Laboratory staff who fill 96-well plates need to move very small doses of liquid eight wells at a time, for hours, with one hand. They need an eight-channel adjustable manual pipette: one thumb plunger, eight disposable tips, the volume shown in digits, no power. The row of tips must turn to suit the hand and stay where it is put. It must also come off for cleaning without upsetting the calibration.

This is a premium instrument, in which accuracy counts before price. We expect to sell 10,000 a year. The maker is a precision plastics moulder with a small metal-turning shop and hand assembly at benches. Its mould pins may be no longer than 12 diameters.

| Need | Target or limit |
|---|---|
| Volume | 0.5 to 10 µl, in steps of 0.1 µl |
| Accuracy | ISO 8655-2, multichannel |
| Recalibration by the user | at least ±5% at 10 µl |
| Plate | eight channels, 9 mm pitch |
| Tip fit | cone 3.1 mm at its end, widening 0.07 mm per mm for 8 mm; tips seat 5 mm deep, 5.6 mm collar |
| Thumb force to end of dose | at most 12 N |
| Blow-out beyond it | force rises at least 1.5 times; at most 35 N |
| Loading eight tips | at most 50 N |
| Ejecting eight tips | at most 35 N |
| Setting the volume | at most 40 N·mm |
| Turning the row | full circle, 50 to 150 N·mm |
| Rough handling | 50 N on plunger or ejector; 10 N up on any one cone |
| Size without tips, row turned in line with the handle | 105 × 36 × 320 mm |
| Mass | at most 300 g |
| Cleaning | 70% ethanol; whole in the autoclave, 121 °C, 20 minutes |

# The design

**What the smallest dose demands**

At 0.5 µl, an error of 0.05 µl is already 10%. Axial play, creep and leakage therefore govern the design more than strength does.

**Metering**

1. *Eight pistons on one bar.* One shared piston would need 8 × 0.80 = 6.4 mm² of area, or 2.9 mm diameter. The split between tips would then depend on their flow resistance, and one leaking tip would spoil all eight. Separate pistons keep the channels independent.

2. *Piston 1.01 mm, stroke 12.5 mm.* The area of 0.801 mm² × 12.5 gives 10.0 µl. A 1.5 mm piston needs only 5.7 mm, but its 0.5 µl stroke is 0.28 mm, so 0.03 mm of play costs 11% of the dose. Here that stroke is 0.62 mm and the same play costs 5%. A 0.8 mm piston needs 20 mm of thumb travel before blow-out, which tires the hand.

3. *An M8 × 1.25 volume screw.* One turn moves the upper stop 1.25 mm, or 1 µl. Ten detent grooves a turn give the 0.1 µl steps. The screw is hollow, so the hexagonal plunger rod slides through it and also turns it.

4. *Both ends of the dose in one cartridge.* Stops in the handle and the removable row would be simpler. But a shift of 0.1 mm between them is 0.08 µl, 16% of the smallest dose. Instead the nut, screwed to the counter frame, carries the upper stop, and a threaded sleeve in that frame sets the lower one. The row comes off without disturbing either. The sleeve moves ±1 mm, or ±0.8 µl.

5. *Digits by intermittent carry.* Two teeth under a ring turn an eight-leaf pinion a quarter turn. This moves the next ring two of its twenty teeth, or one digit. Between carries the long leaves lie against a locking disc.

**What the thumb feels**

6. *Return spring, 0.170 N/mm.* It gives 6.4 N at the top and 8.5 N at the first stop. With an estimated 2.2 N of seal drag, less 0.4 N of weight, the thumb needs 10.3 N.

7. *A preloaded blow-out seat.* Its spring holds 1.94 N/mm × 7 mm = 13.6 N before it moves, so the force jumps to 24 N, 2.3 times. Three millimetres on, the seat meets the retainer at about 30 N.

**Eight equal channels**

8. *A long guide bush.* The bar reaches 31.5 mm to its outer pistons. Clearance of 0.015 mm over 27.5 mm of bush allows 0.015 / 27.5 × 31.5 = 0.017 mm of height error there.

9. *Stationary O-rings.* A 1 × 1.5 mm ring stands between a 3.65 mm bore and the piston: 1.5 − (3.65 − 1.01) / 2 = 0.18 mm of squeeze, 12%. A sprung plate holds it down with 1.3 N, so it cannot follow the piston and alter the dose.

10. *Sprung cones.* With rigid cones, a tip standing low in its rack seats less deeply. Each cone yields 1 mm against 2.2 to 3.4 N, then meets a firm stop.

**A row that turns and still ejects**

11. *Rib and groove.* The frame's rib runs in a groove of the coupler, which is screwed into the handle. A 30 N wave washer takes up the end play. At a friction of 0.18 it gives 30 × 0.18 × (6.8 + 7.5) = 77 N·mm, and the return and casing springs add about 21 N·mm.

12. *A ring under the ejector.* A push rod fixed to the casing would work at one angle only. The arm presses a round collar, so any angle works. The casing is also the stripper, and its floor is bowed about 0.4 mm across the row, so the middle tips release first and the peak force is spread. Pressing the ejector also bares the coupler's hexagon for a 14 mm spanner.

**Shape in the hand**

13. *Everything on one axis.* Knob, screw, counter, stops and pushrod stand in line. This keeps the handle 29 mm deep, with the ejector, carry pinions and cartridge screws in its rear spine. A hook over the finger carries the weight, and a soft grip covers the front.

**Materials and making**

- Glass-filled PPS, precision moulded: nut, counter frame, seat, retainer, coupler and piston bar. It stays stiff in the autoclave. Unscrewing pins form the threads in nut and counter frame; the bar's M4 thread is tapped.
- Glass-filled PP: body, frame halves, calibration sleeve and ejector arm. The body's long bore has 0.6° of draft a side. TPE is moulded over the body.
- PP: casing, top plate, collar, knob, stem and button, with draft and with slides at the catches. The window is PC.
- PVDF: cylinders, pinions, seal plates and retainers. One pin through a cylinder's 22 mm passage would be 17 diameters long, so two pins meet at the flange, each about 9 diameters or less, within the limit of 12.
- PEI: digit rings, pad printed.
- Turned brass, nickel plated: volume screw and guide bush.
- Stainless steel: pistons and pushrod headed and ground, detent pin headed, pinion axle sawn from wire, plunger rod sawn and turned, head clips stamped, springs coiled.
- Bought: O-rings, locking clips, tapping screws, wave washer, shim and tips.

**Order of assembly**

1. Clip the pistons to the bar; screw in the pushrod with its spring and bush.
2. Thread retainer, spring and plate on each piston; snap on the cylinder with its seal and cone spring.
3. Add washer, shim, coupler, collar, top plate and casing spring; close the frame halves round coupler and cylinders, and snap on the casing.
4. Build the cartridge upside down in the nut: screw, detent, rod, rings, pinions, axle, counter frame, sleeve.
5. Slide it into the overmoulded body; add blow-out seat, spring and retainer.
6. Press on stem and knob; fit window and ejector; screw handle and row together.
7. Leak-test, weigh deliveries and calibrate.

**Check against the brief**

| Target | Verdict |
|---|---|
| 0.5 to 10 µl in 0.1 µl | met; the screw runs two clicks past each end |
| ISO 8655-2 | to be tested |
| Recalibration ±5% | met, ±8% at 10 µl; it shifts every setting by the same volume, so a large trim spoils the smallest doses: 5% at 10 µl is 0.5 µl, the whole of the least one. How much trim the small settings bear must be worked out before release and stated in the instructions |
| Pitch and tip cone | met: 9 mm pitch; cone 3.1 mm at its end but for a 0.6 mm long lead-in, widening 0.07 mm per mm for 8 mm; tips with a 5.6 mm collar seat 5 mm deep |
| 12 N to end of dose | 10.3 N calculated; to be tested, since twice the seal drag would exceed 12 N; the seal's squeeze or the return spring would then have to change |
| Blow-out | 2.3 times and 30 N calculated; about 1.8 times in an estimated worst case; to be tested |
| Loading tips, 50 N | about 40 N estimated; to be tested |
| Ejecting tips, 35 N | about 26 N estimated; springs alone reach 11 N; to be tested |
| Setting, 40 N·mm | about 28 N·mm estimated; to be tested |
| Turning the row | full circle; about 100 N·mm calculated, friction to be tested |
| Rough handling | to be tested; the plunger rod's groove sees 50 / 8.0 = 6 MPa, the collar's PP rim about 20 MPa |
| Size | met with the row in line, 93 × 32 × 290 mm against 105 × 36 × 320 mm |
| Mass | estimates run from 230 to 273 g, under 300 g; to be weighed |
| Ethanol and autoclave | materials chosen for it; to be tested over repeated cycles |
| Price | not costed |

Weak spots:

- A seal cord 0.06 mm under its nominal 1.5 mm leaves only 8% of squeeze, so every channel needs its leak test.
- The calibration sleeve is PP, under constant spring load. Calibration must be rechecked after autoclaving. Before tooling, either its creep at 121 °C is worked out and found harmless to the dose, or the sleeve changes to glass-filled PPS, like the counter frame.
- The nut's two screw feet are still solid and need clearance holes before tooling.

design.py (build123d, millimetres) builds the pieces and their assembly, and ends with product, the parts list, where each made piece names the folder of its shop programs. Its other words: bodies: what moves as one, the first standing still; joins: how the copies of a body hold; joints: a tree, each at 0 in the pose drawn; stops: copies that meet at the end of a range; couples: gears, screws, belts and cables; followers: pushed along until they touch; springs: their two ends; order: each copy with the way it comes from, and how far; show: about six seconds of the product at work; stands: false if it is held, hung or bolted down; pushed: stays until it is moved on; seat: steadied by a rider; in_place: wound, tied or threaded where it sits; yearly: how many are made in a year; spec: the ratings, loads, sizes and flows of such a product; tolerances: datums, sizes and fits that matter, by piece. Part 1 of 2:

FILE: design.py
"""Eight-channel manual pipette, 0.5 to 10 microlitres."""
from functools import cache
from math import copysign, cos, radians, sin, tan

from build123d import *

CUT, KEEP = Mode.SUBTRACT, Mode.INTERSECT
DRAFT, SHUT_OFF = 0.6, 3  # degrees: on walls, and at openings where a mould's halves meet
PLAY = 0.3  # on the diameter, between mouldings that run on each other
PRESS = 0.1

# Metering: a piston of 1.01 and an M8 screw give 1 microlitre a turn
PISTON_D, SCREW_D, LEAD = 1.01, 8, 1.25
TURNS, OVERRUN = 9.5, 0.25  # the screw runs two clicks past each end of the scale
STROKE, BLOW_OUT = 10 * LEAD, 3
EJECT, CONE_GIVE = 7, 1

# Handle; its heights count from its lower end, HANDLE_Z above the tips' ends
HANDLE_Z = 128.5
HANDLE_HALF, SPINE_X = 14.5, 26.5  # half depth
BELLY = [(0, 15.6), (20, 16.7), (40, 18.1), (60, 19.2), (80, 19.6), (100, 19), (120, 17.7), (140, 16.6), (165, 16)]
CROWN = [(-48.6, 144), (-47, 151.5), (-42, 157.4), (-33, 160.6), (-24, 160.5), (-15, 159.4), (-6, 158.8), (2, 158.3), (9, 156.4), (16, 152.5)]
SHOULDER, SHOULDER_ANGLE = (25.5, 129.3), 33
SHOULDER_PLANE = Plane((SHOULDER[0], 0, SHOULDER[1])).rotated((0, SHOULDER_ANGLE, 0))
NECK_X, NECK_Y, HUG_R = 14, 13, 12.6
HOOK_AT, HOOK_R, HOOK_HALF = (-34, 135), 17.5, 9
GRIP_T, GRIP_X, BOND = 1.2, 11.9, 0.02  # least thickness, rear edge, bond line
CORE_BELLY = 0.35  # the share of the belly that the body fills under the grip
PANEL = [(-6.2, 19), (6.8, 26), (6.8, 114.3), (-6.2, 119.3)]
RIBS, RIB_Z, RIB_PITCH, RIB_ANGLE, RIB_FAN = 12, 15.3, 9.55, 35, 4
WINDOW_W, WINDOW_L, WINDOW_Z, LEDGE_Y, LEDGE = 7.6, 29.5, 56.2, 12.5, 0.8
LEG_Z, LEG_W = WINDOW_L / 2 - LEDGE - 0.1, 3  # the window's legs
SLOT_W, SLOT_H = 9, 3
COUPLER_THREAD, COUPLER_PITCH = 24, 1  # M24x1
BORE_D, CHANNEL_END, CEILING = 22.8, 24, 155.5
SEAT_RIBS, SEAT_RIB_R, SEAT_RIB_W = (-144, -76, 76, 144), 7.8, 2.4  # angles, and sizes at the ends, where the cartridge seats
EJECTOR_X, PIN_D, SHELF, SHELF_T = 18.7, 4, 100.5, 2.5
BUTTON_Z, BUTTON_W, BUTTON_D, BUTTON_HOLE, BUTTON_TILT, BUTTON_EDGE = 123, 8, 11, 26, 8, 2.2
KNOB_D, KNOB_H, KNOB_Z, FLUTES, STEM_D, STEM_Z = 25, 11.5, 177, 48, 13, 152.5

# Mechanism in the handle
ROD_AF, SCREW_AF, RING_AF, ROD_HOLE, ROD_Z, ROD_TOP = 4, 4.05, 4.08, 5.2, 5, 186
ROD_CLIP = (3.2, 7, 0.6)  # DIN 6799 3.2: groove, outside, thickness
SCREW_CLIP = (6, 12, 0.7)  # DIN 6799 6
COUPLER_FLANGE, COUPLER_Z, COUPLER_TOP, COUPLER_AF = 25.6, 1.5, 8, 14
RETAINER_Z, SECOND_STOP, CARTRIDGE_Z, THREAD_END = 8.5, 10.5, 12.5, 13.5
SLEEVE_THREAD, SLEEVE_PITCH, SLEEVE_Z, SLEEVE_THREAD_L, SLEEVE_D = 20, 0.75, 13.5, 6, 18.2
SLEEVE_RING, SLEEVE_RING_Z, SOCKET_D, SOCKET_THREAD_L = (16, 1.5), 24, 18.6, 8.5
SLEEVE_GIVE = SLEEVE_Z - CARTRIDGE_Z  # how far calibration moves the first stop, each way
FIRST_STOP, SEAT_D, SEAT_T, SEAT_FLAT = 26, 12.6, 2, 5.7
COUNTER_Z, RING_PITCH, SPINDLE_D, SPINDLE_L = 40.5, 10, 11, 25.7
DRUM_D, TOOTH_R, ROOT_R, TOOTH_W, RING_PLAY = 18.4, 8.1, 6.7, 1.2, 0.14
DISC_Z, DRUM_Z, DRUM_TOP = 1.8, 3, 8.2
PINION_X, PINION_R, LEAF_W, AXLE_D, AXLE_L, AXLE_SEAT = 10.5, 3.45, 0.9, 1.5, 40, 4
TENTHS_Z, TENTHS_H = COUNTER_Z + 2 * RING_PITCH + 0.2, 11.3
DETENT_D, DETENT_L, DETENT_X, DETENT_TOP, NOTCH_W, NOTCH_ANGLE = 2.5, 7.5, -7.7, 88, 2, 40
NOTCH_Z = TENTHS_H - NOTCH_W / 2 * tan(radians(NOTCH_ANGLE))
DETENT_Z = TENTHS_Z + NOTCH_Z + DETENT_D / 2 * (1 / cos(radians(NOTCH_ANGLE)) - 1)  # the nose lies on both flanks of a groove
WEB_Z, STEP_Z, NUT_Z, NUT_L = 72.3, 74.5, 91.5, 9
POSTS, POST_D, FIN_Y, FOOT_T = [(13.2, -5.5), (13.2, 5.5)], 4.6, 6.8, 2
OPENING_W, SKIRT_OPENINGS = 11.2, [(0, -11), (11, 0)]  # behind the window, and round the pinions
FLANGE_D, FLANGE_T, SCREW_L, SCREW_BORE, SCREW_HEX_L = 9.6, 2, 26, 4.8, 10
RELIEF_D, RELIEF_W, GROOVE_W, ROD_GROOVE_W, ROD_END = 6.4, 2, 0.8, 0.7, 3
SCREW_Z = NUT_Z - FLANGE_T - OVERRUN
SCREW_GROOVE = FLANGE_T + NUT_L + TURNS * LEAD + 2 * OVERRUN
ROD_GROOVES = [FIRST_STOP + STROKE - ROD_Z, SCREW_Z - ROD_GROOVE_W - ROD_Z]
LOCK_D, LOCK_DEPTHS = 3.6, (3, 5.5, 10, 12.5)  # rings under the rod's top, into which knob and stem spring back

# Manifold; its heights count from the tips' ends
CHANNELS = [9 * (k - 3.5) for k in range(8)]  # pitch 9, for 96-well plates
TIP_L, CONE_D, CONE_TAPER, CONE_L, CONE_Z = 32, 3.1, 0.07, 8, 27  # tip 10 and tip cone 10
CASING_Z, BOW, SEAM_Z, PLATE_TOP, WALL = 33.5, 0.55, 118.7, 124.3, 1.6
CASING_ROWS = [(CASING_Z, 37, 10, 2), (SEAM_Z, 39.8, 11.5, 3.3), (PLATE_TOP, 39.6, 11.3, 3.3)]  # height, half width, half depth, bevel
BULGE_ROWS = [(38, 9.7), (47, 12.6), (56, 14.3), (65, 15), (SEAM_Z, 16), (PLATE_TOP, 15.8)]  # height, half depth
BULGE_FLAT, EAR_X, EAR_R, EAR_Z = 11.8, 36, 8.6, 106.5
CATCH_X, CATCH_Z, CATCH_W = 41.7, 113, 5
EYE_W, EYE_H = CATCH_W + 0.6, 2.8
COLLAR_D, WAIST_D, SPIGOT_D, SPIGOT_L, COLLAR_TOP = 29, 24.5, 19, 6, HANDLE_Z - 0.2

# Mechanism in the manifold
FRAME_Z, FRAME_HALF, FRAME_Y, ROOM_Y, RAIL = 36.5, 35.1, 6.5, 5, 2
MID_RAIL, TOP_RAIL, FRAME_TOP = 48, 86, 106
FRAME_SCREWS = [(27, 56.8), (12, 99)]
PEG = (9, 56.8)
SWIVEL_D, SWIVEL_BORE, SWIVEL_PLAY, SWIVEL_RIB_Z, SWIVEL_RIB = 16, 11.1, 0.16, 99.5, 2.5
WAVE_WASHER, SHIM = (10.2, 16, 0.2, 0.8), (10, 16, 0.2)  # bore, outside, thickness, working height; the shim is DIN 988
CONE_NOSE, CONE_FLANGE, BARREL_D, BEAD_D, BEAD_Z, CYLINDER_TOP = (2.3, 0.6), 1.5, 5.3, 6.1, 51.4, 52.5
SEAL_Z, SEAL_CORD, SEAL_BORE = 49, 1.5, 3.65
SEAL_PLATE_Z, SEAL_PLATE_T, STIRRUP_Z, STIRRUP_T = 53.2, 0.8, 57.6, 1.3
SEAL_H = 1.7  # the squeezed seal stands this high and meets seat and plate; it is drawn round
BAR_Z, BAR_H, BAR_HALF, BAR_HUB = 76, 6.5, 33.2, 8.7
BAR_TOP = BAR_Z + BAR_H
PISTON_L, HEAD_D, HEAD_T, CLIP_PRESS = 34.5, 2.2, 0.8, 0.2
CLIP_T, CLIP_CORNER, CLIP_X, CLIP_HOLES = 0.25, 0.4, 18, [(-9, 2.5), (9, 2.5)]
BUSH_BORE, BUSH_D, BUSH_L, BUSH_FLANGE = 5, 6.6, 25.5, (15.8, 1.2)
PUSHROD_D, PUSHROD_HEAD, PUSHROD_SPIGOT = BUSH_BORE - 0.015, (8, 2), 1.5  # a hexagon head, and a spigot that centres the spring
PUSHROD_THREAD, PUSHROD_PITCH, PUSHROD_BLANK, PUSHROD_THREAD_L = 4, 0.7, 3.55, BAR_HUB  # M4, rolled
PUSHROD_L = HANDLE_Z + ROD_Z - BAR_Z - BAR_HUB
RETURN_Z = TOP_RAIL + RAIL + BUSH_FLANGE[1]
SHIM_Z = RETURN_Z + WAVE_WASHER[3]
TAPPING_D, PILOT_D, CLEARANCE_D = 2.2, 1.8, 2.4

SPRINGS = {  # wire, outside, active coils, free length, fitted length
    "Return spring": (0.7, 8.4, 27, 80, HANDLE_Z + ROD_Z - PUSHROD_HEAD[1] - RETURN_Z),
    "Blow-out spring": (1, 11, 4.5, 20.5, FIRST_STOP - SEAT_T - SECOND_STOP),
    "Detent spring": (0.3, 2.4, 11, 12.2, DETENT_TOP - DETENT_Z - DETENT_L),
    "Button spring": (0.5, 6.2, 8, 24, BUTTON_Z - SHELF - SHELF_T),
    "Casing spring": (1.2, 24.9, 2.5, 22, PLATE_TOP - RAIL - FRAME_TOP),
    "Cone spring": (0.6, 7.4, 3, 9.8, MID_RAIL - FRAME_Z - RAIL - CONE_FLANGE),
    "Seal spring": (0.3, 3.8, 3.5, 6.4, STIRRUP_Z - SEAL_PLATE_Z - SEAL_PLATE_T),
}


def lean(length, taper=DRAFT):
    """What a drafted wall moves in over this length."""
    return abs(length) * tan(radians(taper))


def bore_at(height):
    return BORE_D - 2 * lean(height - CARTRIDGE_Z)


def channel_at(x, height=0):
    """Half the width of the room in the handle's spine."""
    return 6.3 + 0.19 * (CHANNEL_END - x) - lean(height)


def barb_at(way):
    """How far from the axis the window's upper (1) or lower (-1) barb catches."""
    return bore_at(WINDOW_Z + way * LEG_Z) / 2 - 0.15


def shoulder_at(x):
    return SHOULDER[1] + (SHOULDER[0] - x) * tan(radians(SHOULDER_ANGLE))


def boss(d, z0, z1, mode=Mode.ADD, at=(0, 0), plane=Plane.XY, taper=DRAFT):
    """A round boss or hole in the part being built: d across at z0, narrowing toward z1."""
    base = Plane(plane.from_local_coords((*at, z0)), plane.x_dir, plane.z_dir * (1 if z1 > z0 else -1))
    length = abs(z1 - z0)
    add(Solid.make_cone(d / 2, d / 2 - lean(length, taper), length, base) if taper else Solid.make_cylinder(d / 2, length, base), mode=mode)


def pad(w, h, z0, z1, mode=Mode.ADD, at=(0, 0), r=0, plane=Plane.XY, taper=DRAFT):
    """A rectangular pad or pocket in the part being built: w by h at z0, narrowing toward z1."""
    with BuildSketch(plane.offset(z0)) as outline:
        with Locations(at):
            RectangleRounded(w, h, r) if r else Rectangle(w, h)
    extrude(outline.sketch, z1 - z0, taper=taper, mode=mode)


def turned(*points, mode=Mode.ADD):
    """The outline (radius, height) revolved about z, in the part being built."""
    with BuildSketch(Plane.XZ) as outline:
        Polygon(*points, align=None)
    revolve(outline.sketch, Axis.Z, mode=mode)


def hexagon(across, z0, z1, mode=CUT):
    with BuildSketch(Plane.XY.offset(z0)) as outline:
        RegularPolygon(across / 2, 6, major_radius=False)
    extrude(outline.sketch, z1 - z0, mode=mode)


def leaves(reach, width, angles, z0, z1):
    """Round-tipped counter teeth, in the part being built."""
    with BuildSketch(Plane.XY.offset(z0)) as outline:
        for angle in angles:
            with Locations(Rot(0, 0, angle) * Pos(reach - 1.5, 0)):
                SlotOverall(3, width)
    extrude(outline.sketch, z1 - z0)


# ---------------------------------------------------------------- handle

@cache
def column(inset=0, core=False):
    """The handle's shaft: an elliptic front, flanks that close in, a narrow spine."""
    with BuildPart() as part:
        for z, front in BELLY:
            y, x = HANDLE_HALF - lean(z * 0.85) - inset, SPINE_X - lean(z * 0.7) - inset
            flank = [(0, y), (7, y - 1.3), (14, y - 3.4), (x - 5, y - 5.2), (x - 1.2, y - 7.6)]
            reach = y + 1 + CORE_BELLY * (front - BELLY[0][1]) if core else front - inset
            with BuildSketch(Plane.XY.offset(z)):
                with BuildLine():
                    EllipticalCenterArc((0, 0), reach, y, start_angle=90, arc_size=180)
                    Spline(*flank, (x, 0), *[(u, -v) for u, v in flank[::-1]], tangents=[(1, 0), (-1, 0)])
                make_face()
        loft()
    return part.part


def hook(at, radius, half, rounding, sweep):
    """A bar with a rounded underside, bent about a finger."""
    with BuildPart() as part:
        with BuildSketch(Plane.XY.offset(at[1])):
            with BuildLine():
                x = at[0] + radius + rounding
                EllipticalCenterArc((x, 0), rounding, half, start_angle=90, arc_size=180)
                Polyline((x, half), (6, half), (6, -half), (x, -half))
            make_face()
        revolve(axis=Axis((at[0], 0, at[1]), (0, -1, 0)), revolution_arc=sweep)
    return part.part


@cache
def handle_form():
    """The outside of body and grip together."""
    with BuildPart() as head:
        with BuildSketch(Plane.XY.offset(130)):
            Ellipse(NECK_X, NECK_Y)
        with BuildSketch(Plane.XY.offset(165)):
            Ellipse(NECK_X - lean(35), NECK_Y - lean(35))
        loft()
        add(hook(HOOK_AT, HOOK_R, HOOK_HALF, 8, 141))
        with BuildSketch(Plane.XZ):
            with BuildLine():
                Spline(*CROWN)
                Polyline(CROWN[-1], (CROWN[-1][0], 120), (CROWN[0][0], 120), CROWN[0])
            make_face()
        extrude(amount=20, both=True, mode=KEEP)
        fillet(head.faces().sort_by(Axis.Z)[-1].edges().filter_by(lambda edge: edge.center().X > 0), 1.2)
    with BuildPart() as form:
        add(column())
        split(bisect_by=SHOULDER_PLANE, keep=Keep.BOTTOM)
        add(head.part)
    return form.part


@cache
def grip_room(inset=0):
    """Where the soft grip lies: round the front and under the hook, framing a panel on each side."""
    with BuildPart() as room:
        with BuildSketch(Plane.XZ) as outline:
            with BuildLine():
                rim = Spline((-46.6, 149), (-45, 152.6), (-41, 156.6), (-33, 159.3), (-26, 159.2), (-19, shoulder_at(-19) - 1.7))
                Polyline(rim @ 1, (GRIP_X, shoulder_at(GRIP_X) - 1.7), (GRIP_X, 21), (-24, -1), (-42, 144), rim @ 0)
            make_face()
            fillet(outline.vertices().group_by(Axis.X)[-1], 7)
            with BuildSketch(mode=CUT) as panel:
                Polygon(*PANEL, align=None)
                fillet(panel.vertices().group_by(Axis.X)[-1], 2)
                fillet(panel.vertices().group_by(Axis.X)[0], 0.5)
            if inset:
                offset(amount=-inset, kind=Kind.INTERSECTION)
        extrude(amount=20, both=True)
        with BuildSketch():  # the rear step stands square to the flank, which gives it draft
            with Locations((GRIP_X - 3.5 - inset, 0)):
                Polygon((0, 0), (6, -20), (10, -20), (10, 20), (6, 20), align=None)
        extrude(amount=CEILING, mode=CUT)
        add(column(GRIP_T - inset, core=True), mode=CUT)
        add(hook((-28.5, 134.5), 23.3 - inset, HOOK_HALF - 2.2 + inset, 4 + inset, 145), mode=CUT)  # the hook's stiff core
        add(hook(HOOK_AT, HOOK_R + 2.5 - inset, 2 + inset, 1.5 + inset, 122), mode=CUT)  # and its gusset
    return room.part


@cache
def mechanism_room():
    # thread and bore for the mechanism, open toward the spine, where the ejector runs
    with BuildPart() as room:
        with BuildSketch() as channel:
            Polygon(*[(x, -channel_at(x)) for x in (4, CHANNEL_END)], *[(x, channel_at(x)) for x in (CHANNEL_END, 4)], align=None)
            fillet(channel.vertices().group_by(Axis.X)[-1], 2)
        extrude(amount=CEILING, taper=DRAFT)
        split(bisect_by=SHOULDER_PLANE.offset(-2.2), keep=Keep.BOTTOM)
        pad(16, 30, CEILING, SHELF, CUT, at=(EJECTOR_X + 1.4, 0))
        boss(COUPLER_FLANGE + PLAY, 0, COUPLER_Z)
        boss(COUPLER_THREAD, 0, THREAD_END, taper=0)
        boss(BORE_D, CARTRIDGE_Z, STEP_Z)
        for z in (STEP_Z, CEILING + 3):
            with BuildSketch(Plane.XY.offset(z)):
                Circle(bore_at(z) / 2 - 0.1)
                with Locations([Rot(0, 0, angle) * Pos(SEAT_RIB_R + 2, 0) for angle in SEAT_RIBS]):
                    Rectangle(4 + 2 * lean(z - STEP_Z), SEAT_RIB_W + 2 * lean(z - STEP_Z), mode=CUT)
        loft()
        split(bisect_by=Plane.XY.offset(CEILING).rotated((0, 10, 0)), keep=Keep.BOTTOM)
    return room.part


def calibration_slot(mode, level=0):
    pad(SLOT_W, SLOT_H, 15, 7.5, mode, at=(0, FIRST_STOP + SLOT_H / 2 - level), r=0.5, plane=Plane.XZ)


@cache
def make_body():
    with BuildPart() as part:
        add(handle_form())
        add([grip_room(), mechanism_room()], mode=CUT)
        with BuildPart(mode=CUT):
            boss(STEM_D + 0.6, CEILING - 3, 165, taper=0)
            # the button's pocket, with two stop ribs
            pad(BUTTON_W + 0.9, BUTTON_D + 0.9, 140, SHELF + SHELF_T, at=(EJECTOR_X, 0), r=1.4)
            for y in (-5, 5):
                pad(1.8, 2.6, SHELF + SHELF_T, BUTTON_Z - EJECT, CUT, at=(EJECTOR_X, y))
            boss(PIN_D + PLAY, SHELF, SHELF + SHELF_T, at=(EJECTOR_X, 0), taper=0)
            # window with its ledge, and the calibration slot
            pad(WINDOW_W + 0.2, WINDOW_L + 0.2, 15, LEDGE_Y, at=(0, WINDOW_Z), plane=Plane.XZ)
            pad(WINDOW_W - 2 * LEDGE, WINDOW_L - 2 * LEDGE, LEDGE_Y, 9, at=(0, WINDOW_Z), plane=Plane.XZ)
            calibration_slot(Mode.ADD)
    return part.part


@cache
def ribbed_form():
    with BuildPart() as part:
        with BuildSketch(Plane.XZ):
            for k in range(RIBS):
                angle = RIB_ANGLE - k * RIB_FAN
                rise = 5 * tan(radians(angle))
                with Locations(Pos(-12.5, RIB_Z + k * RIB_PITCH + rise * 0.8) * Rot(0, 0, angle) * Pos(-6.8, 0)):
                    RectangleRounded(16, 2.6, 1)
        extrude(amount=20, both=True)
        add(column(-0.9), mode=KEEP)
        add(handle_form())
    return part.part


def make_grip():
    with BuildPart() as part:
        add(ribbed_form())
        add(grip_room(BOND), mode=KEEP)
    return part.part


def make_window():
    """Lies along z, its face toward -y; a barbed leg at each end hooks behind the body's wall."""
    with BuildPart() as part:
        pad(WINDOW_W, WINDOW_L, LEDGE_Y, 15, plane=Plane.XZ)
        with Locations((0, 0, -WINDOW_Z)):
            add(column(), mode=KEEP)
        with BuildSketch(Plane.YZ):
            for way in (-1, 1):
                y = -barb_at(way)
                leg = [(-LEDGE_Y, -1), (y + 1, -0.9), (y + 1, -0.1), (y, 0.45), (y, 0), (-LEDGE_Y, 0)]
                Polygon(*[(u, way * (LEG_Z + v)) for u, v in leg[::way]], align=None)
        extrude(amount=LEG_W / 2, both=True)
    return part.part


def make_knob():
    ceiling = ROD_TOP - KNOB_Z
    with BuildPart() as part:
        boss(KNOB_D, 0, KNOB_H)
        fillet(part.edges().sort_by(Axis.Z)[-1], 1.8)
        fillet(part.edges().sort_by(Axis.Z)[0], 0.8)
        with PolarLocations(KNOB_D / 2 + 0.15, FLUTES, start_angle=180 / FLUTES):
            add(Solid.make_cone(0.5, 0.7, KNOB_H), mode=CUT)
        boss(18.5, 0, ceiling, CUT)
        boss(8.4, ceiling, 1)
        fillet(part.edges().filter_by(GeomType.CIRCLE).filter_by_position(Axis.Z, ceiling - 0.1, ceiling + 0.1), 1)
        hexagon(ROD_AF - PRESS, 1, ceiling)
    return part.part


def make_stem():
    web, top = KNOB_Z + 1 - STEM_Z, KNOB_Z + 5 - STEM_Z
    with BuildPart() as part:
        boss(STEM_D + 0.3, 0, top, taper=0.8)
        boss(10.2, 0, web - 2, CUT, taper=0.8)
        boss(9.4, top, web, CUT, taper=2)
        boss(6.8, web - 2, web - 6, taper=2)
        fillet(part.edges().filter_by_position(Axis.Z, web - 2.1, web + 0.1), 0.5)
        hexagon(ROD_AF - PRESS, web - 6, web)
    return part.part


def make_plunger_rod():
    """A hexagon bar with two clip grooves: the lower clip finds the first stop, the upper one the volume screw."""
    top, end, root = ROD_TOP - ROD_Z, ROD_END / 2, ROD_CLIP[0] / 2
    with BuildPart() as part:
        hexagon(ROD_AF, 0, top, Mode.ADD)
        turned((0, 0), (end, 0), (end + 1, 1), (end + 1, top - 1), (end, top), (0, top), mode=KEEP)
        for r, z in [(root, z) for z in ROD_GROOVES] + [(LOCK_D / 2, top - depth) for depth in LOCK_DEPTHS]:
            turned((r, z), (3, z), (3, z + ROD_GROOVE_W), (r, z + ROD_GROOVE_W), mode=CUT)
    return part.part


def make_volume_screw():
    r, root, bore, groove = SCREW_D / 2, RELIEF_D / 2, SCREW_BORE / 2, SCREW_GROOVE
    with BuildPart() as part:
        turned((0, 0), (FLANGE_D / 2, 0), (FLANGE_D / 2, FLANGE_T), (root, FLANGE_T), (root, FLANGE_T + RELIEF_W), (r, FLANGE_T + RELIEF_W),
               (r, groove), (SCREW_CLIP[0] / 2, groove), (SCREW_CLIP[0] / 2, groove + GROOVE_W), (r, groove + GROOVE_W),
               (r, SCREW_L - r + root), (root, SCREW_L), (0, SCREW_L))
        turned((0, 0), (bore, 0), (bore, SCREW_L - SCREW_HEX_L), (0, SCREW_L - SCREW_HEX_L + bore / tan(radians(59))), mode=CUT)
        hexagon(SCREW_AF, 0, SCREW_L)
    return part.part


def posts(d, height, fin_height):
    """Two posts, each on a fin, that key the cartridge in the handle's spine; in the part being built."""
    for x, y in POSTS:
        boss(d, 0, height, at=(x, y))
        pad(4, 1.8, 0, height, at=(x - 2, copysign(FIN_Y, y)))
        pad(3.2, 2.2, 0, fin_height, at=(x - 4, copysign(FIN_Y, y)))


def make_volume_nut():
    """A skirt round the counter, with two feet for the screws, and on it a tower with the thread."""
    web, step, nut = WEB_Z - COUNTER_Z, STEP_Z - COUNTER_Z, NUT_Z - COUNTER_Z
    outside = bore_at(COUNTER_Z) - 0.2
    with BuildPart() as part:
        boss(outside, 0, step)
        boss(14, step, nut + NUT_L)
        boss(4.8, step, DETENT_TOP - COUNTER_Z + 1.5, at=(DETENT_X, 0))
        boss(outside - 2.4, 0, web, CUT)
        boss(FLANGE_D + 1.2, web, nut, CUT)
        boss(SCREW_D, nut, nut + NUT_L, CUT, taper=0)
        for at in SKIRT_OPENINGS:
            pad(OPENING_W, OPENING_W, 0, web, CUT, at=at, taper=SHUT_OFF)
        pad(LEG_W + 1, 3.2, step, web, CUT, at=SKIRT_OPENINGS[0])  # passes the window's legs
        posts(POST_D, FOOT_T, step)
        boss(4, web, AXLE_L - AXLE_SEAT + 1.6, at=(PINION_X, 0))
        boss(AXLE_D + 0.06, web, AXLE_L - AXLE_SEAT + 0.4, CUT, at=(PINION_X, 0), taper=0)
        boss(AXLE_D + 0.7, web, web + 0.6, CUT, at=(PINION_X, 0), taper=30)
        boss(DETENT_D + PLAY, web, DETENT_TOP - COUNTER_Z, CUT, at=(DETENT_X, 0))
    return part.part


def socket_room():
    """Inside the counter frame: the sleeve's thread, a lead-in and a bore for its friction ring, its upper stop, and the way for the rod."""
    floor, stop = COUNTER_Z - CARTRIDGE_Z, FIRST_STOP + SLOT_H + SLEEVE_GIVE - CARTRIDGE_Z
    with BuildPart() as room:
        boss(SLEEVE_THREAD, 0, SOCKET_THREAD_L, taper=0)
        boss(SLEEVE_THREAD, SOCKET_THREAD_L, SOCKET_THREAD_L + 1.5, taper=30)
        boss(SOCKET_D, SOCKET_THREAD_L, stop)
        boss(SLEEVE_D - 1.2, stop, floor - 2)
        boss(8.4, floor - 2, floor + SPINDLE_L)
    return room.part


def make_counter_frame():
    """A spindle for the digit rings, on a socket for the calibration sleeve. Screwed to the volume nut, it holds both ends of the stroke."""
    floor = COUNTER_Z - CARTRIDGE_Z
    with BuildPart() as part:
        boss(BORE_D - 0.2, 0, floor)
        boss(SPINDLE_D, floor, floor + SPINDLE_L)
        posts(POST_D + 2 * lean(floor), floor, floor)
        pad(2.4, 3.6, 0, floor, at=(11.6, 0))  # carries the axle
        add(socket_room(), mode=CUT)
        calibration_slot(CUT, CARTRIDGE_Z)
        boss(AXLE_D + 0.06, floor, floor - AXLE_SEAT, CUT, at=(PINION_X, 0), taper=0)
        boss(AXLE_D + 0.7, floor, floor - 0.6, CUT, at=(PINION_X, 0), taper=30)
        with Locations(POSTS):
            boss(2.8, 0, floor - 6, CUT)
            boss(PILOT_D, floor, floor - 6, CUT, taper=0)
    return part.part


def digit_ring(level, top, carries, driven):
    """A drum with a tick between each two digits; under it two carry teeth and a locking disc, above it twenty teeth."""
    with BuildPart() as part:
        boss(2 * ROOT_R, 0, RING_PITCH, taper=0)
        boss(DRUM_D, DRUM_Z, top)
        if carries:
            boss(2 * TOOTH_R, DISC_Z, DRUM_Z, taper=0)
            with BuildSketch(Plane.XY.offset(DISC_Z)):
                Polygon(*[(r * cos(radians(a)), r * sin(radians(a))) for r, a in ((ROOT_R, 9), (9, 9), (9, 27), (ROOT_R, 27))], align=None)
            extrude(amount=DRUM_Z - DISC_Z, mode=CUT)
            leaves(TOOTH_R - 0.05, TOOTH_W, (9, 27), 0.2, DRUM_Z)
        if driven:
            leaves(TOOTH_R, TOOTH_W, range(9, 360, 18), top, RING_PITCH)
        with PolarLocations(DRUM_D / 2, 10):
            add(Solid.make_cone(0.25, 0.35, top - DRUM_Z, Plane.XY.offset(DRUM_Z)), mode=CUT)
        boss(SPINDLE_D + RING_PLAY - 2 * lean(level - COUNTER_Z), 0, min(RING_PITCH, COUNTER_Z + SPINDLE_L - level), CUT)
    return part.part


def make_tens_ring():
    return digit_ring(COUNTER_Z, DRUM_TOP, carries=False, driven=True)


def make_units_ring():
    return digit_ring(COUNTER_Z + RING_PITCH, DRUM_TOP, carries=True, driven=True)


def make_tenths_ring():
    with BuildPart() as part:
        add(digit_ring(TENTHS_Z, TENTHS_H, carries=True, driven=False))
        boss(12, TENTHS_H, TENTHS_H - 3.3, CUT)
        boss(7.4, TENTHS_H - 3.3, TENTHS_H)
        hexagon(RING_AF, 0, TENTHS_H)
        for angle in range(0, 360, 36):  # detent grooves
            with BuildSketch(Plane.YZ.rotated((0, 0, angle)).offset(5)):
                Polygon((-NOTCH_W / 2, TENTHS_H), (0, NOTCH_Z), (NOTCH_W / 2, TENTHS_H), align=None)
            extrude(amount=5, mode=CUT)
    return part.part


def make_carry_pinion():
    """Eight leaves; every other one is long and lies on the locking disc."""
    short, long = RING_PITCH - DRUM_TOP + DISC_Z - 0.2, RING_PITCH - DRUM_TOP + DRUM_Z - 0.15
    with BuildPart() as part:
        boss(4, 0, long, taper=0)
        leaves(PINION_R, LEAF_W, range(0, 360, 90), 0, short)
        leaves(PINION_R, LEAF_W, range(45, 360, 90), 0, long)
        boss(AXLE_D + 0.1, 0, long, CUT, taper=0)
    return part.part


def make_pinion_axle():
    with BuildPart() as part:
        boss(AXLE_D, 0, AXLE_L, taper=0)
    return part.part


def make_detent_pin():
    """Its origin lies at the round nose. It is long enough to stand in its pocket on the slack spring."""
    with BuildPart() as part:
        boss(DETENT_D, DETENT_D / 2, DETENT_L, taper=0)
        with Locations((0, 0, DETENT_D / 2)):
            Sphere(DETENT_D / 2)
    return part.part


def make_calibration_sleeve():
    lip, groove, root, r = FIRST_STOP - SLEEVE_Z, SLEEVE_RING_Z - SLEEVE_Z, SLEEVE_RING[0] / 2, SLEEVE_D / 2
    with BuildPart() as part:
        boss(SLEEVE_THREAD, 0, SLEEVE_THREAD_L, taper=0)
        boss(SLEEVE_D, SLEEVE_THREAD_L, lip, taper=0)
        boss(SLEEVE_D, lip, lip + SLOT_H)
        turned((root, groove - 1), (r, groove - 1), (r, groove + 1), (root, groove + 1), mode=CUT)
        with PolarLocations(r + 0.2, 12, start_angle=-110):  # notches for the calibration pin
            boss(2.2, lip, lip + SLOT_H, CUT, taper=0)
        boss(SEAT_D + 0.7, 0, lip, CUT)
        boss(9, lip + SLOT_H, lip, CUT)
    return part.part


def make_blow_out_seat():
    top = FIRST_STOP - SECOND_STOP - BLOW_OUT
    with BuildPart() as part:
        boss(SEAT_D, top - SEAT_T, top)
        boss(8.6, top - SEAT_T, 0)
        boss(ROD_HOLE, 0, top, CUT)
        pad(2, 10, top - SEAT_T, top, CUT, at=(SEAT_FLAT + 1, 0), taper=0)  # keeps the gate's stub off the sleeve
    return part.part


def make_cartridge_retainer():
    """Keeps the cartridge in the handle when the manifold is off. The floor of its spring pocket is the second stop."""
    top = CARTRIDGE_Z - RETAINER_Z
    with BuildPart() as part:
        boss(COUPLER_THREAD, 0, top, taper=0)
        boss(SPRINGS["Blow-out spring"][1] + 0.5, top, SECOND_STOP - RETAINER_Z, CUT)
        boss(ROD_HOLE, 0, top, CUT, taper=0)
        with PolarLocations(8.4, 6):  # holes for a pin spanner
            boss(2.6, top, 0, CUT)
    return part.part


def make_coupler():
    """Carries the manifold, and screws in until its flange seats in the handle, clear of the retainer; its origin lies at the handle's lower end."""
    end, groove, r = SHIM_Z + SHIM[2] - HANDLE_Z, SWIVEL_RIB_Z - HANDLE_Z, SWIVEL_D / 2
    with BuildPart() as part:
        boss(COUPLER_THREAD, COUPLER_Z, COUPLER_TOP, taper=0)
        boss(COUPLER_FLANGE, 0, COUPLER_Z, taper=0)
        boss(SWIVEL_D, 0, end, taper=0)
        turned((6.8, groove), (r, groove), (r, groove + SWIVEL_RIB + 0.2), (6.8, groove + SWIVEL_RIB + 0.2), mode=CUT)
        with BuildSketch(Plane.XY.offset(-0.5)):  # a hexagon for the spanner, bared by pressing the ejector
            Circle(r + 1)
            RegularPolygon(COUPLER_AF / 2 - 0.1, 6, major_radius=False, mode=CUT)
        extrude(amount=-6.5, mode=CUT)
        turned((7.4, 2.5), (9.4, 2.5), (9.6, COUPLER_TOP), (7.2, COUPLER_TOP), mode=CUT)
        boss(SWIVEL_BORE, end, ROD_Z + 1, CUT)
        boss(ROD_HOLE + 0.8, ROD_Z + 1, COUPLER_TOP, CUT, taper=0)
    return part.part


BUTTON_RIM = Plane.XY.rotated((0, BUTTON_TILT, 0)).offset(22)


def make_ejector_button():
    """A hollow thumb pad that hugs the handle's neck, on a stem."""
    with BuildPart() as part:
        for inset, thick, mode in ((0, 6.8, Mode.ADD), (2.8, 4.6, CUT)):
            with BuildPart(mode=mode) as head:
                with BuildSketch(Plane.XY.offset(18)) as plan:
                    with Locations((-10, 0)):
                        SlotOverall(52 - 2 * inset, 21 - 2 * inset)
                    with Locations((NECK_X - HUG_R - EJECTOR_X, 0)):
                        Circle(HUG_R + 0.1 + inset, mode=CUT)
                    split(bisect_by=Plane.YZ.offset(-EJECTOR_X))
                    fillet(plan.vertices().group_by(Axis.X)[0], 1 if inset else BUTTON_EDGE + 0.4)
                extrude(amount=15, taper=1)
                split(bisect_by=BUTTON_RIM)
                split(bisect_by=BUTTON_RIM.offset(thick), keep=Keep.BOTTOM)
                if not inset:
                    fillet(head.edges().filter_by(lambda edge: abs(edge.tangent_at(0.5).Z) < 0.5), BUTTON_EDGE)
        pad(BUTTON_W + 0.3, BUTTON_D + 0.3, BUTTON_HOLE + 1.9, 0, r=1.3)
        boss(PIN_D + 0.5, 0, BUTTON_HOLE - 8, CUT)
        boss(PIN_D - PRESS, 0, BUTTON_HOLE, CUT, taper=0)
    return part.part


def make_ejector_arm():
    # a T-section bar whose toe presses on the collar and whose pin carries the button
    top, toe = SHELF + HANDLE_Z - COLLAR_TOP, COUPLER_FLANGE / 2 + 0.2 - EJECTOR_X
    end = top + BUTTON_Z + BUTTON_HOLE - SHELF
    with BuildPart() as part:
        with BuildSketch(Plane.XZ):
            Polygon((toe, 0), (3.5, 0), (3, top), (-2.6, top), (-2.6, 18), (toe, 10), align=None)
        extrude(amount=1.5, both=True, taper=DRAFT)
        with BuildSketch(Plane.XZ):
            Polygon((2.6, 0), (4.9, 0), (4.9 - lean(top), top), (2.6 - lean(top), top), align=None)
        extrude(amount=5, both=True, taper=DRAFT)
        boss(PIN_D, top - 2, end, taper=0)
        chamfer(part.edges().sort_by(Axis.Z)[-1], 0.4)
        for z in (end - 2, end - 5):  # barbs that keep the button against its spring
            turned((PIN_D / 2 - 0.25, z), (PIN_D, z), (PIN_D / 2, z - 1.2), mode=CUT)
    return part.part


# ---------------------------------------------------------------- manifold

@cache
def casing_form(inset=0):
    """Casing and top plate together: a bevelled slab, a bulge on each face and an ear at each end."""
    def slab(rows, ruled=True):
        with BuildPart() as part:
            for z, half_w, half_d, bevel in rows:
                with BuildSketch(Plane.XY.offset(z - CASING_Z)) as plan:
                    Rectangle(2 * (half_w - inset), 2 * (half_d - inset))
                    chamfer(plan.vertices(), bevel - 0.3 * inset)
                    fillet(plan.vertices(), 1.2)
            loft(ruled=ruled)
        return part.part

    seam, top, ear = SEAM_Z - CASING_Z, PLATE_TOP - CASING_Z, EAR_Z - CASING_Z + inset
    bulge = [(z, BULGE_FLAT + 7, half_d, 7) for z, half_d in BULGE_ROWS]
    with BuildPart() as form:
        add(slab(CASING_ROWS))
        add(slab(bulge[:4], ruled=False))
        add(slab(bulge[3:]))
        with BuildPart(mode=Mode.PRIVATE) as lug:
            turned((0, ear), (EAR_R - 1.2 - inset, ear), (EAR_R - inset, seam), (EAR_R - 0.2 - inset, top), (0, top))
            fillet(lug.edges().sort_by(Axis.Z)[0], 4.5 - inset)
        with Locations(Pos(EAR_X, 0) * Rot(0, 0, 180), Pos(-EAR_X, 0)):
            add(lug.part)
    return form.part


def make_casing():
    floor, seam = FRAME_Z - CASING_Z, SEAM_Z - CASING_Z
    with BuildPart() as part:
        add(casing_form())
        split(bisect_by=Plane.XY.offset(seam), keep=Keep.BOTTOM)
        with BuildSketch(Plane.XZ):  # bowed, so that the middle tips go first
            with BuildLine():
                bow = ThreePointArc((-40, BOW * 1.3 + 0.05), (0, 0.05), (40, BOW * 1.3 + 0.05))
                Polyline(bow @ 1, (40, -1), (-40, -1), bow @ 0)
            make_face()
        extrude(amount=20, both=True, mode=CUT)
        fillet(part.faces().sort_by(Axis.Z)[0].edges(), 1)
        add(split(casing_form(WALL), Plane.XY.offset(floor), mode=Mode.PRIVATE), mode=CUT)
        for x in CHANNELS:
            boss(4.3, 0, floor, CUT, at=(x, 0), taper=0)
        with Locations([(x, 0, CATCH_Z - CASING_Z - EYE_H / 2) for x in (-CATCH_X - 1, CATCH_X + 1)]):  # windows for the catches
            Box(5, EYE_W, EYE_H, mode=CUT)
    return part.part


def make_top_plate():
    """Its origin lies at the seam."""
    top, catch = PLATE_TOP - SEAM_Z, CATCH_Z - SEAM_Z
    drop = Pos(0, 0, CASING_Z - SEAM_Z)
    with BuildPart() as part:
        add(split(drop * casing_form(), Plane.XY, mode=Mode.PRIVATE))
        chamfer(part.faces().sort_by(Axis.Z)[0].edges(), 0.3)
        fillet(part.faces().sort_by(Axis.Z)[-1].edges(), 0.7)
        with BuildPart():  # locating lip
            add(drop * casing_form(WALL + 0.15))
            Box(60, 40, 3, mode=KEEP)
        add(split(drop * casing_form(3), Plane.XY.offset(top - RAIL), Keep.BOTTOM, mode=Mode.PRIVATE), mode=CUT)
        boss(SPIGOT_D + 3.2, top - RAIL, FRAME_TOP + EJECT + 0.3 - SEAM_Z, taper=1)  # guides the spring, and is the casing's lower stop
        boss(SPIGOT_D, top, top - 3, CUT, taper=0)
        boss(SPIGOT_D + 0.4, -6, top - 3, CUT, taper=1)
        with BuildSketch(Plane.XZ):  # catches
            Polygon((CATCH_X - 1.4, top - RAIL), (CATCH_X - 1.2, catch - 2.4), (CATCH_X - 0.4, catch - 2.4), (CATCH_X + 0.9, catch - 0.4),
                    (CATCH_X + 0.9, catch), (CATCH_X, catch), (CATCH_X, top - RAIL), align=None)
            mirror(about=Plane.YZ)
        extrude(amount=CATCH_W / 2, both=True)
    return part.part


def make_ejector_collar():
    top = COLLAR_TOP - PLATE_TOP
    with BuildPart() as part:
        boss(COLLAR_D, top, top / 2, taper=2)
        fillet(part.edges().sort_by(Axis.Z)[0], 0.8)
        boss(WAIST_D, top / 2, 0, taper=2)
        boss(SPIGOT_D + PRESS, 0, -3, taper=0)
        boss(SPIGOT_D + PRESS, -3, -SPIGOT_L, taper=8)
        boss(SWIVEL_D + PLAY + 0.2, top, -SPIGOT_L, CUT)
    return part.part


def make_frame_half():
    # a plate with three rails and half a neck, open toward +y, that faces its twin
    mid, top, rib, neck = (z - FRAME_Z for z in (MID_RAIL, TOP_RAIL, SWIVEL_RIB_Z, FRAME_TOP))
    floor, stop, side, r = top + RAIL, RAIL + CONE_FLANGE + CONE_GIVE, Plane.XZ, (SWIVEL_D + SWIVEL_PLAY) / 2
    lug_x, lug_z = FRAME_SCREWS[1]
    with BuildPart() as part:
        boss(SWIVEL_D + 4, top + 1, neck, taper=0)
        boss(25, neck - RAIL, neck, taper=0)
        split(bisect_by=side)
        pad(2 * lug_x, neck - floor, 0, RAIL, at=(0, (neck + floor) / 2 - 1), plane=side)  # a web and a rib tie the upper bosses to the neck
        pad(2 * lug_x, 2.4, 0, FRAME_Y, at=(0, lug_z - FRAME_Z), plane=side)
        pad(2 * FRAME_HALF, top + 1.5, ROOM_Y, FRAME_Y, at=(0, (top + 1.5) / 2), plane=side)
        for z, thick, end in ((0, RAIL, 0), (stop, mid - stop + 1, 4), (mid, RAIL, 0), (top, 1.5, 0)):  # rails, and the cones' stop
            pad(2 * FRAME_HALF, thick, ROOM_Y, end, at=(0, z + thick / 2), plane=side)
        pad(2 * FRAME_HALF - 0.1, 1.2, 0, FRAME_Y, at=(0, floor - 0.6), plane=side)
        for way in (-1, 1):
            pad(1.6, 30, ROOM_Y, 0, at=(way * (FRAME_HALF - 0.8), top - 14), plane=side)  # the bar's guide
            for x, z in (*FRAME_SCREWS, PEG):
                boss(4.7, *((0, FRAME_Y) if z > TOP_RAIL else (ROOM_Y, 0)), at=(way * x, z - FRAME_Z), plane=side)
        for x, z in FRAME_SCREWS:
            boss(CLEARANCE_D, 0, FRAME_Y, CUT, at=(x, z - FRAME_Z), plane=side, taper=0)
            boss(PILOT_D, 0, FRAME_Y, CUT, at=(-x, z - FRAME_Z), plane=side, taper=0)
        boss(2.4, 0, -2, at=(PEG[0], PEG[1] - FRAME_Z), plane=side)
        boss(2.55, 0, ROOM_Y, CUT, at=(-PEG[0], PEG[1] - FRAME_Z), plane=side)
        with Locations([(x, 0) for x in CHANNELS]):
            boss(4.1, -1, RAIL + 0.5, CUT, taper=0)
            boss(BARREL_D + PLAY, mid - 0.5, mid + RAIL + 0.5, CUT, taper=0)
        boss(BUSH_D + SWIVEL_PLAY, top - 1, floor, CUT, taper=0)
        turned((0, floor), (r + 0.2, floor), (r + 0.2, floor + 2.4), (r, floor + 2.6), (r, rib), (7, rib), (7, rib + SWIVEL_RIB), (r, rib + SWIVEL_RIB),
               (r, neck), (0, neck), mode=CUT)
    return part.part


def make_cylinder():
    flange, seal, bead, top = (z - CONE_Z for z in (FRAME_Z + RAIL, SEAL_Z, BEAD_Z, CYLINDER_TOP))
    nose, lead_in = CONE_NOSE
    with BuildPart() as part:
        turned((0, 0), (nose / 2, 0), *[((CONE_D + CONE_TAPER * z) / 2, z) for z in (lead_in, CONE_L)], (1.9, flange), (0, flange))
        pad(7.6, 2 * ROOM_Y - 0.4, flange, flange + CONE_FLANGE, r=1)
        boss(BARREL_D, flange + CONE_FLANGE, bead, taper=0)
        boss(BEAD_D, bead, top, taper=5)
        boss(1.5, 0, flange, CUT)
        boss(1.5 - 2 * lean(flange) + 2 * lean(seal - flange), seal, flange, CUT)
        boss(SEAL_BORE, seal, top, CUT, taper=0)
        boss(SEAL_BORE + 0.5, top, top - 1, CUT, taper=20)  # lead-in for the seal
    return part.part


def make_seal_plate():
    """Slides in the cylinder's top; its spring keeps the seal on its seat, so that the seal can't follow the piston."""
    with BuildPart() as part:
        boss(4.4, 0, SEAL_PLATE_T)
        boss(SEAL_BORE - 0.2, 0, SEAL_Z + SEAL_H - SEAL_PLATE_Z, taper=0)
        boss(3, SEAL_PLATE_T, STIRRUP_Z - SEAL_PLATE_Z - PLAY)  # guides the spring, and limits the lift
        boss(PISTON_D + 0.25, -4, 5, CUT, taper=0)
    return part.part


def make_seal_retainer():
    """A stirrup that snaps under the cylinder's bead and keeps seal, plate and both springs on it, so that a channel is changed as one."""
    leg, barb, roof = BEAD_D / 2 + 0.1, BARREL_D / 2 + 0.05, STIRRUP_Z - BEAD_Z
    with BuildPart() as part:
        with BuildSketch(Plane.YZ) as outline:
            Polygon((0, roof), (leg, roof), (leg, 0), (barb, 0), (barb, -0.3), (leg, -1.1), (leg + 0.8, -1.1), (leg + 0.8, roof + STIRRUP_T),
                    (0, roof + STIRRUP_T), align=None)
            mirror(about=Plane.YZ)
            fillet(outline.vertices().filter_by_position(Axis.Y, roof - 1, roof + 2), 0.5)
        extrude(amount=1.8, both=True)
        boss(PISTON_D + 0.8, roof + STIRRUP_T, roof, CUT, taper=8)
    return part.part


PISTON_SHANK = [(PISTON_D / 2 - 0.2, -PISTON_L), (PISTON_D / 2, 0.8 - PISTON_L), (PISTON_D / 2, 0)]  # ground, with a lead-in for the seal


def make_piston():
    """Its origin lies under the head."""
    with BuildPart() as part:
        turned((0, -PISTON_L), *PISTON_SHANK, (HEAD_D / 2, 0), (HEAD_D / 2, HEAD_T), (0, HEAD_T))
    return part.part


def make_piston_bar():
    with BuildPart() as part:
        pad(2 * BAR_HALF, 2 * ROOM_Y - 0.4, 0, BAR_H, r=1)
        pad(2 * BAR_HALF - 2, 2 * ROOM_Y - 3.4, 0, BAR_H - 2.4, CUT, r=0.5)
        boss(7.4, BAR_H - 2.4, 0)
        boss(6.2, BAR_H, BAR_HUB)
        boss(PUSHROD_THREAD, 0, BAR_HUB, CUT, taper=0)
        for way in (-1, 1):
            for x, y in CLIP_HOLES:
                boss(4.4, BAR_H - 2.4, 0, at=(way * CLIP_X + x, y))
                boss(PILOT_D, 0, BAR_H, CUT, at=(way * CLIP_X + x, y), taper=0)
        for x in CHANNELS:  # the heads float sideways
            boss(PISTON_D + 0.3, 0, BAR_H, CUT, at=(x, 0), taper=0)
            boss(HEAD_D + 0.3, BAR_H, BAR_H - HEAD_T + CLIP_PRESS, CUT, at=(x, 0), taper=0)
    return part.part


def clip_outline():
    """The clip's corners: from each screw a tongue crosses the bar and forks into two fingers, which turn back over the heads."""
    half = [(2.2, 2.4), (2.2, 0.4), (1.2, 0.4), (1.2, -2.8), (3.7, -2.8), (3.7, 0.8), (5.5, 0.8), (5.5, -4.6)]
    fork = [(-u, v) for u, v in half] + half[::-1]
    corners = [(x + u, v) for x, _ in CLIP_HOLES for u, v in fork]
    return [(corners[0][0], 4.6), *corners[1:-1], (corners[-1][0], 4.6)]


def make_head_clip():
    """Each spring finger presses one piston's head into its seat."""
    with BuildPart() as part:
        with BuildSketch() as outline:
            Polygon(*clip_outline(), align=None)
            fillet(outline.vertices(), CLIP_CORNER)
            with Locations(CLIP_HOLES):
                Circle(CLEARANCE_D / 2, mode=CUT)
        extrude(amount=CLIP_T)
    return part.part


def make_pushrod():
    """Its origin lies at the shoulder that bears on the bar."""
    (head, thick), r, blank = PUSHROD_HEAD, PUSHROD_THREAD / 2, PUSHROD_BLANK / 2
    with BuildPart() as part:
        turned((0, -PUSHROD_THREAD_L), (r, -PUSHROD_THREAD_L), (r, -PUSHROD_PITCH), (blank, -PUSHROD_PITCH), (blank, 0), (PUSHROD_D / 2, 0),
               (PUSHROD_D / 2, PUSHROD_L), (0, PUSHROD_L))
        boss(BUSH_D, PUSHROD_L - thick, PUSHROD_L - thick - PUSHROD_SPIGOT, taper=0)
        hexagon(head, PUSHROD_L - thick, PUSHROD_L, Mode.ADD)
    return part.part


def make_guide_bush():
    """Its long bore keeps the piston bar level. A spigot centres it in the frame, and the wave washer clamps its flange there."""
    (flange, thick), r, bore = BUSH_FLANGE, BUSH_D / 2, BUSH_BORE / 2
    with BuildPart() as part:
        turned((bore, -RAIL), (r, -RAIL), (r, 0), (flange / 2, 0), (flange / 2, thick), (r, thick), (r, BUSH_L - 0.4), (r - 0.4, BUSH_L), (bore, BUSH_L))
    return part.part


def make_tip():
    """Tip 10: its bore narrows 0.07 a mm for 8, and a band in it seals on the cone with 0.04 of press."""
    bore = [((CONE_D + CONE_TAPER * (TIP_L - depth - CONE_Z) + play) / 2, TIP_L - depth)
            for depth, play in ((0, 0.05), (3.4, 0.05), (3.6, -0.04), (4.2, -0.04), (4.4, 0.05), (CONE_L, 0.05))]
    with BuildPart() as part:
        turned((0.2, 0), (0.5, 0), (0.85, 10), (1.3, 16), (2.25, CONE_Z), (2.7, CONE_Z), (2.8, TIP_L), *bore, (0.8, 16), (0.45, 10))
    return part.part


# ---------------------------------------------------------------- springs and standard parts

def make_spring(name):
    # the room that the coils take, as fitted
    wire, outside, _, _, fitted = SPRINGS[name]
    with BuildPart() as part:
        turned((outside / 2 - wire, 0), (outside / 2, 0), (outside / 2, fitted), (outside / 2 - wire, fitted))
    return part.part


def make_e_clip(groove, outside, thick):
    with BuildPart() as part:
        with BuildSketch():
            Circle(outside / 2)
            Circle(groove / 2, mode=CUT)
            Rectangle(outside, 0.85 * groove, align=(Align.MIN, Align.CENTER), mode=CUT)
        extrude(amount=thick)
    return part.part


def make_tapping_screw(length):
    with BuildPart() as part:
        turned((0, -length), (0.2, -length), (TAPPING_D / 2, 1.8 - length), (TAPPING_D / 2, 0), (2.1, 0), (2.1, 1), (1.4, 1.8), (0, 1.8))
    return part.part


def make_o_ring(bore, cord):
    with BuildPart() as part:
        Torus((bore + cord) / 2, cord / 2)
    return part.part


def make_wave_washer():
    bore, outside, thick, high = WAVE_WASHER
    turns = [radians(angle) for angle in range(0, 360, 10)]
    rims = [Edge.make_spline([(d / 2 * cos(a), d / 2 * sin(a), (high - thick) / 2 * (1 + cos(3 * a))) for a in turns], periodic=True) for d in (bore, outside)]
    with BuildPart() as part:
        extrude(Face.make_surface_from_curves(*rims), amount=thick, dir=(0, 0, 1))
    return part.part


def make_shim():
    bore, outside, thick = SHIM
    with BuildPart() as part:
        turned((bore / 2, 0), (outside / 2, 0), (outside / 2, thick), (bore / 2, thick))
    return part.part


def in_handle(height, x=0, y=0):
    return Pos(x, y, HANDLE_Z + height)


def row(piece, z):
    return [Pos(x, 0, z) * piece for x in CHANNELS]

if __name__ == "__main__":
    rod_clip, pinion, frame_half, head_clip = make_e_clip(*ROD_CLIP), make_carry_pinion(), make_frame_half(), make_head_clip()
    frame_screw, short_screw = make_tapping_screw(13), make_tapping_screw(6.5)
    assembly = Compound(children=[
        in_handle(0) * make_body(),  # Body-1
        in_handle(0) * make_grip(),  # Grip-1
        in_handle(WINDOW_Z) * make_window(),  # Window-1
        in_handle(KNOB_Z) * make_knob(),  # Knob-1
        in_handle(STEM_Z) * make_stem(),  # Stem-1
        in_handle(ROD_Z) * make_plunger_rod(),  # Plunger rod-1
        in_handle(FIRST_STOP + STROKE) * rod_clip,  # Rod clip-1
        in_handle(SCREW_Z - ROD_CLIP[2]) * rod_clip,  # Rod clip-2
        in_handle(SCREW_Z) * make_volume_screw(),  # Volume screw-1
        in_handle(SCREW_Z + SCREW_GROOVE) * make_e_clip(*SCREW_CLIP),  # Screw clip-1
        in_handle(COUNTER_Z) * make_volume_nut(),  # Volume nut-1
        in_handle(DETENT_Z, DETENT_X) * make_detent_pin(),  # Detent pin-1
        in_handle(DETENT_Z + DETENT_L, DETENT_X) * make_spring("Detent spring"),  # Detent spring-1
        in_handle(CARTRIDGE_Z) * make_counter_frame(),  # Counter frame-1
        *[in_handle(COUNTER_Z + FOOT_T, x, y) * short_screw for x, y in POSTS],  # Cartridge screw
        in_handle(COUNTER_Z) * make_tens_ring(),  # Tens ring-1
        in_handle(COUNTER_Z + RING_PITCH) * make_units_ring(),  # Units ring-1
        in_handle(TENTHS_Z) * make_tenths_ring(),  # Tenths ring-1
        *[in_handle(COUNTER_Z + DRUM_TOP + k * RING_PITCH, PINION_X) * pinion for k in (0, 1)],  # Carry pinion
        in_handle(COUNTER_Z - AXLE_SEAT, PINION_X) * make_pinion_axle(),  # Pinion axle-1
        in_handle(SLEEVE_Z) * make_calibration_sleeve(),  # Calibration sleeve-1
        in_handle(SLEEVE_RING_Z) * make_o_ring(*SLEEVE_RING),  # Sleeve ring-1
        in_handle(SECOND_STOP + BLOW_OUT) * make_blow_out_seat(),  # Blow-out seat-1
        in_handle(SECOND_STOP) * make_spring("Blow-out spring"),  # Blow-out spring-1
        in_handle(RETAINER_Z) * make_cartridge_retainer(),  # Cartridge retainer-1
        in_handle(0) * make_coupler(),  # Coupler-1
        in_handle(BUTTON_Z, EJECTOR_X) * make_ejector_button(),  # Ejector button-1
        Pos(EJECTOR_X, 0, COLLAR_TOP) * make_ejector_arm(),  # Ejector arm-1
        in_handle(SHELF + SHELF_T, EJECTOR_X) * make_spring("Button spring"),  # Button spring-1
        Pos(0, 0, RETURN_Z) * make_wave_washer(),  # Wave washer-1
        Pos(0, 0, SHIM_Z) * make_shim(),  # Shim washer-1
        *[Rot(0, 0, a) * Pos(0, 0, FRAME_Z) * frame_half for a in (0, 180)],  # Frame half
        *[Rot(0, 0, a) * Pos(x, -FRAME_Y, z) * Rot(90, 0, 0) * frame_screw for a in (0, 180) for x, z in FRAME_SCREWS],  # Frame screw
        Pos(0, 0, BAR_Z + BAR_HUB) * make_pushrod(),  # Pushrod-1
        Pos(0, 0, TOP_RAIL + RAIL) * make_guide_bush(),  # Guide bush-1
        Pos(0, 0, RETURN_Z) * make_spring("Return spring"),  # Return spring-1
        Pos(0, 0, BAR_Z) * make_piston_bar(),  # Piston bar-1
        *row(make_piston(), BAR_TOP - HEAD_T + CLIP_PRESS),  # Piston
        *[Pos(way * CLIP_X, 0, BAR_TOP) * head_clip for way in (-1, 1)],  # Head clip
        *[Pos(way * CLIP_X + x, y, BAR_TOP + CLIP_T) * short_screw for way in (-1, 1) for x, y in CLIP_HOLES],  # Clip screw
        *row(make_seal_retainer(), BEAD_Z),  # Seal retainer
        *row(make_spring("Seal spring"), SEAL_PLATE_Z + SEAL_PLATE_T),  # Seal spring
        *row(make_seal_plate(), SEAL_PLATE_Z),  # Seal plate
        *row(make_o_ring(1, SEAL_CORD), SEAL_Z + SEAL_H / 2),  # Piston seal
        *row(make_cylinder(), CONE_Z),  # Cylinder
        *row(make_spring("Cone spring"), FRAME_Z + RAIL + CONE_FLANGE),  # Cone spring
        Pos(0, 0, PLATE_TOP) * make_ejector_collar(),  # Ejector collar-1
        Pos(0, 0, SEAM_Z) * make_top_plate(),  # Top plate-1
        Pos(0, 0, FRAME_TOP) * make_spring("Casing spring"),  # Casing spring-1
        Pos(0, 0, CASING_Z) * make_casing(),  # Casing-1
        *row(make_tip(), 0),  # Tip
    ])


def made(material, finish, **words):
    return {"material": material, "finish": finish, **words}


def thread(male, d, pitch, z0, z1):
    return [{"male": male, "d": d, "pitch": pitch, "from": [0, 0, z0], "to": [0, 0, z1]}]


def copies(name, count=len(CHANNELS)):
    return [f"{name}-{k + 1}" for k in range(count)]


WHITE, GREY, BLACK, STEEL = "#eef0f1 plastic", "#d3d1d0 plastic", "#1b1a1c plastic", "stainless steel"
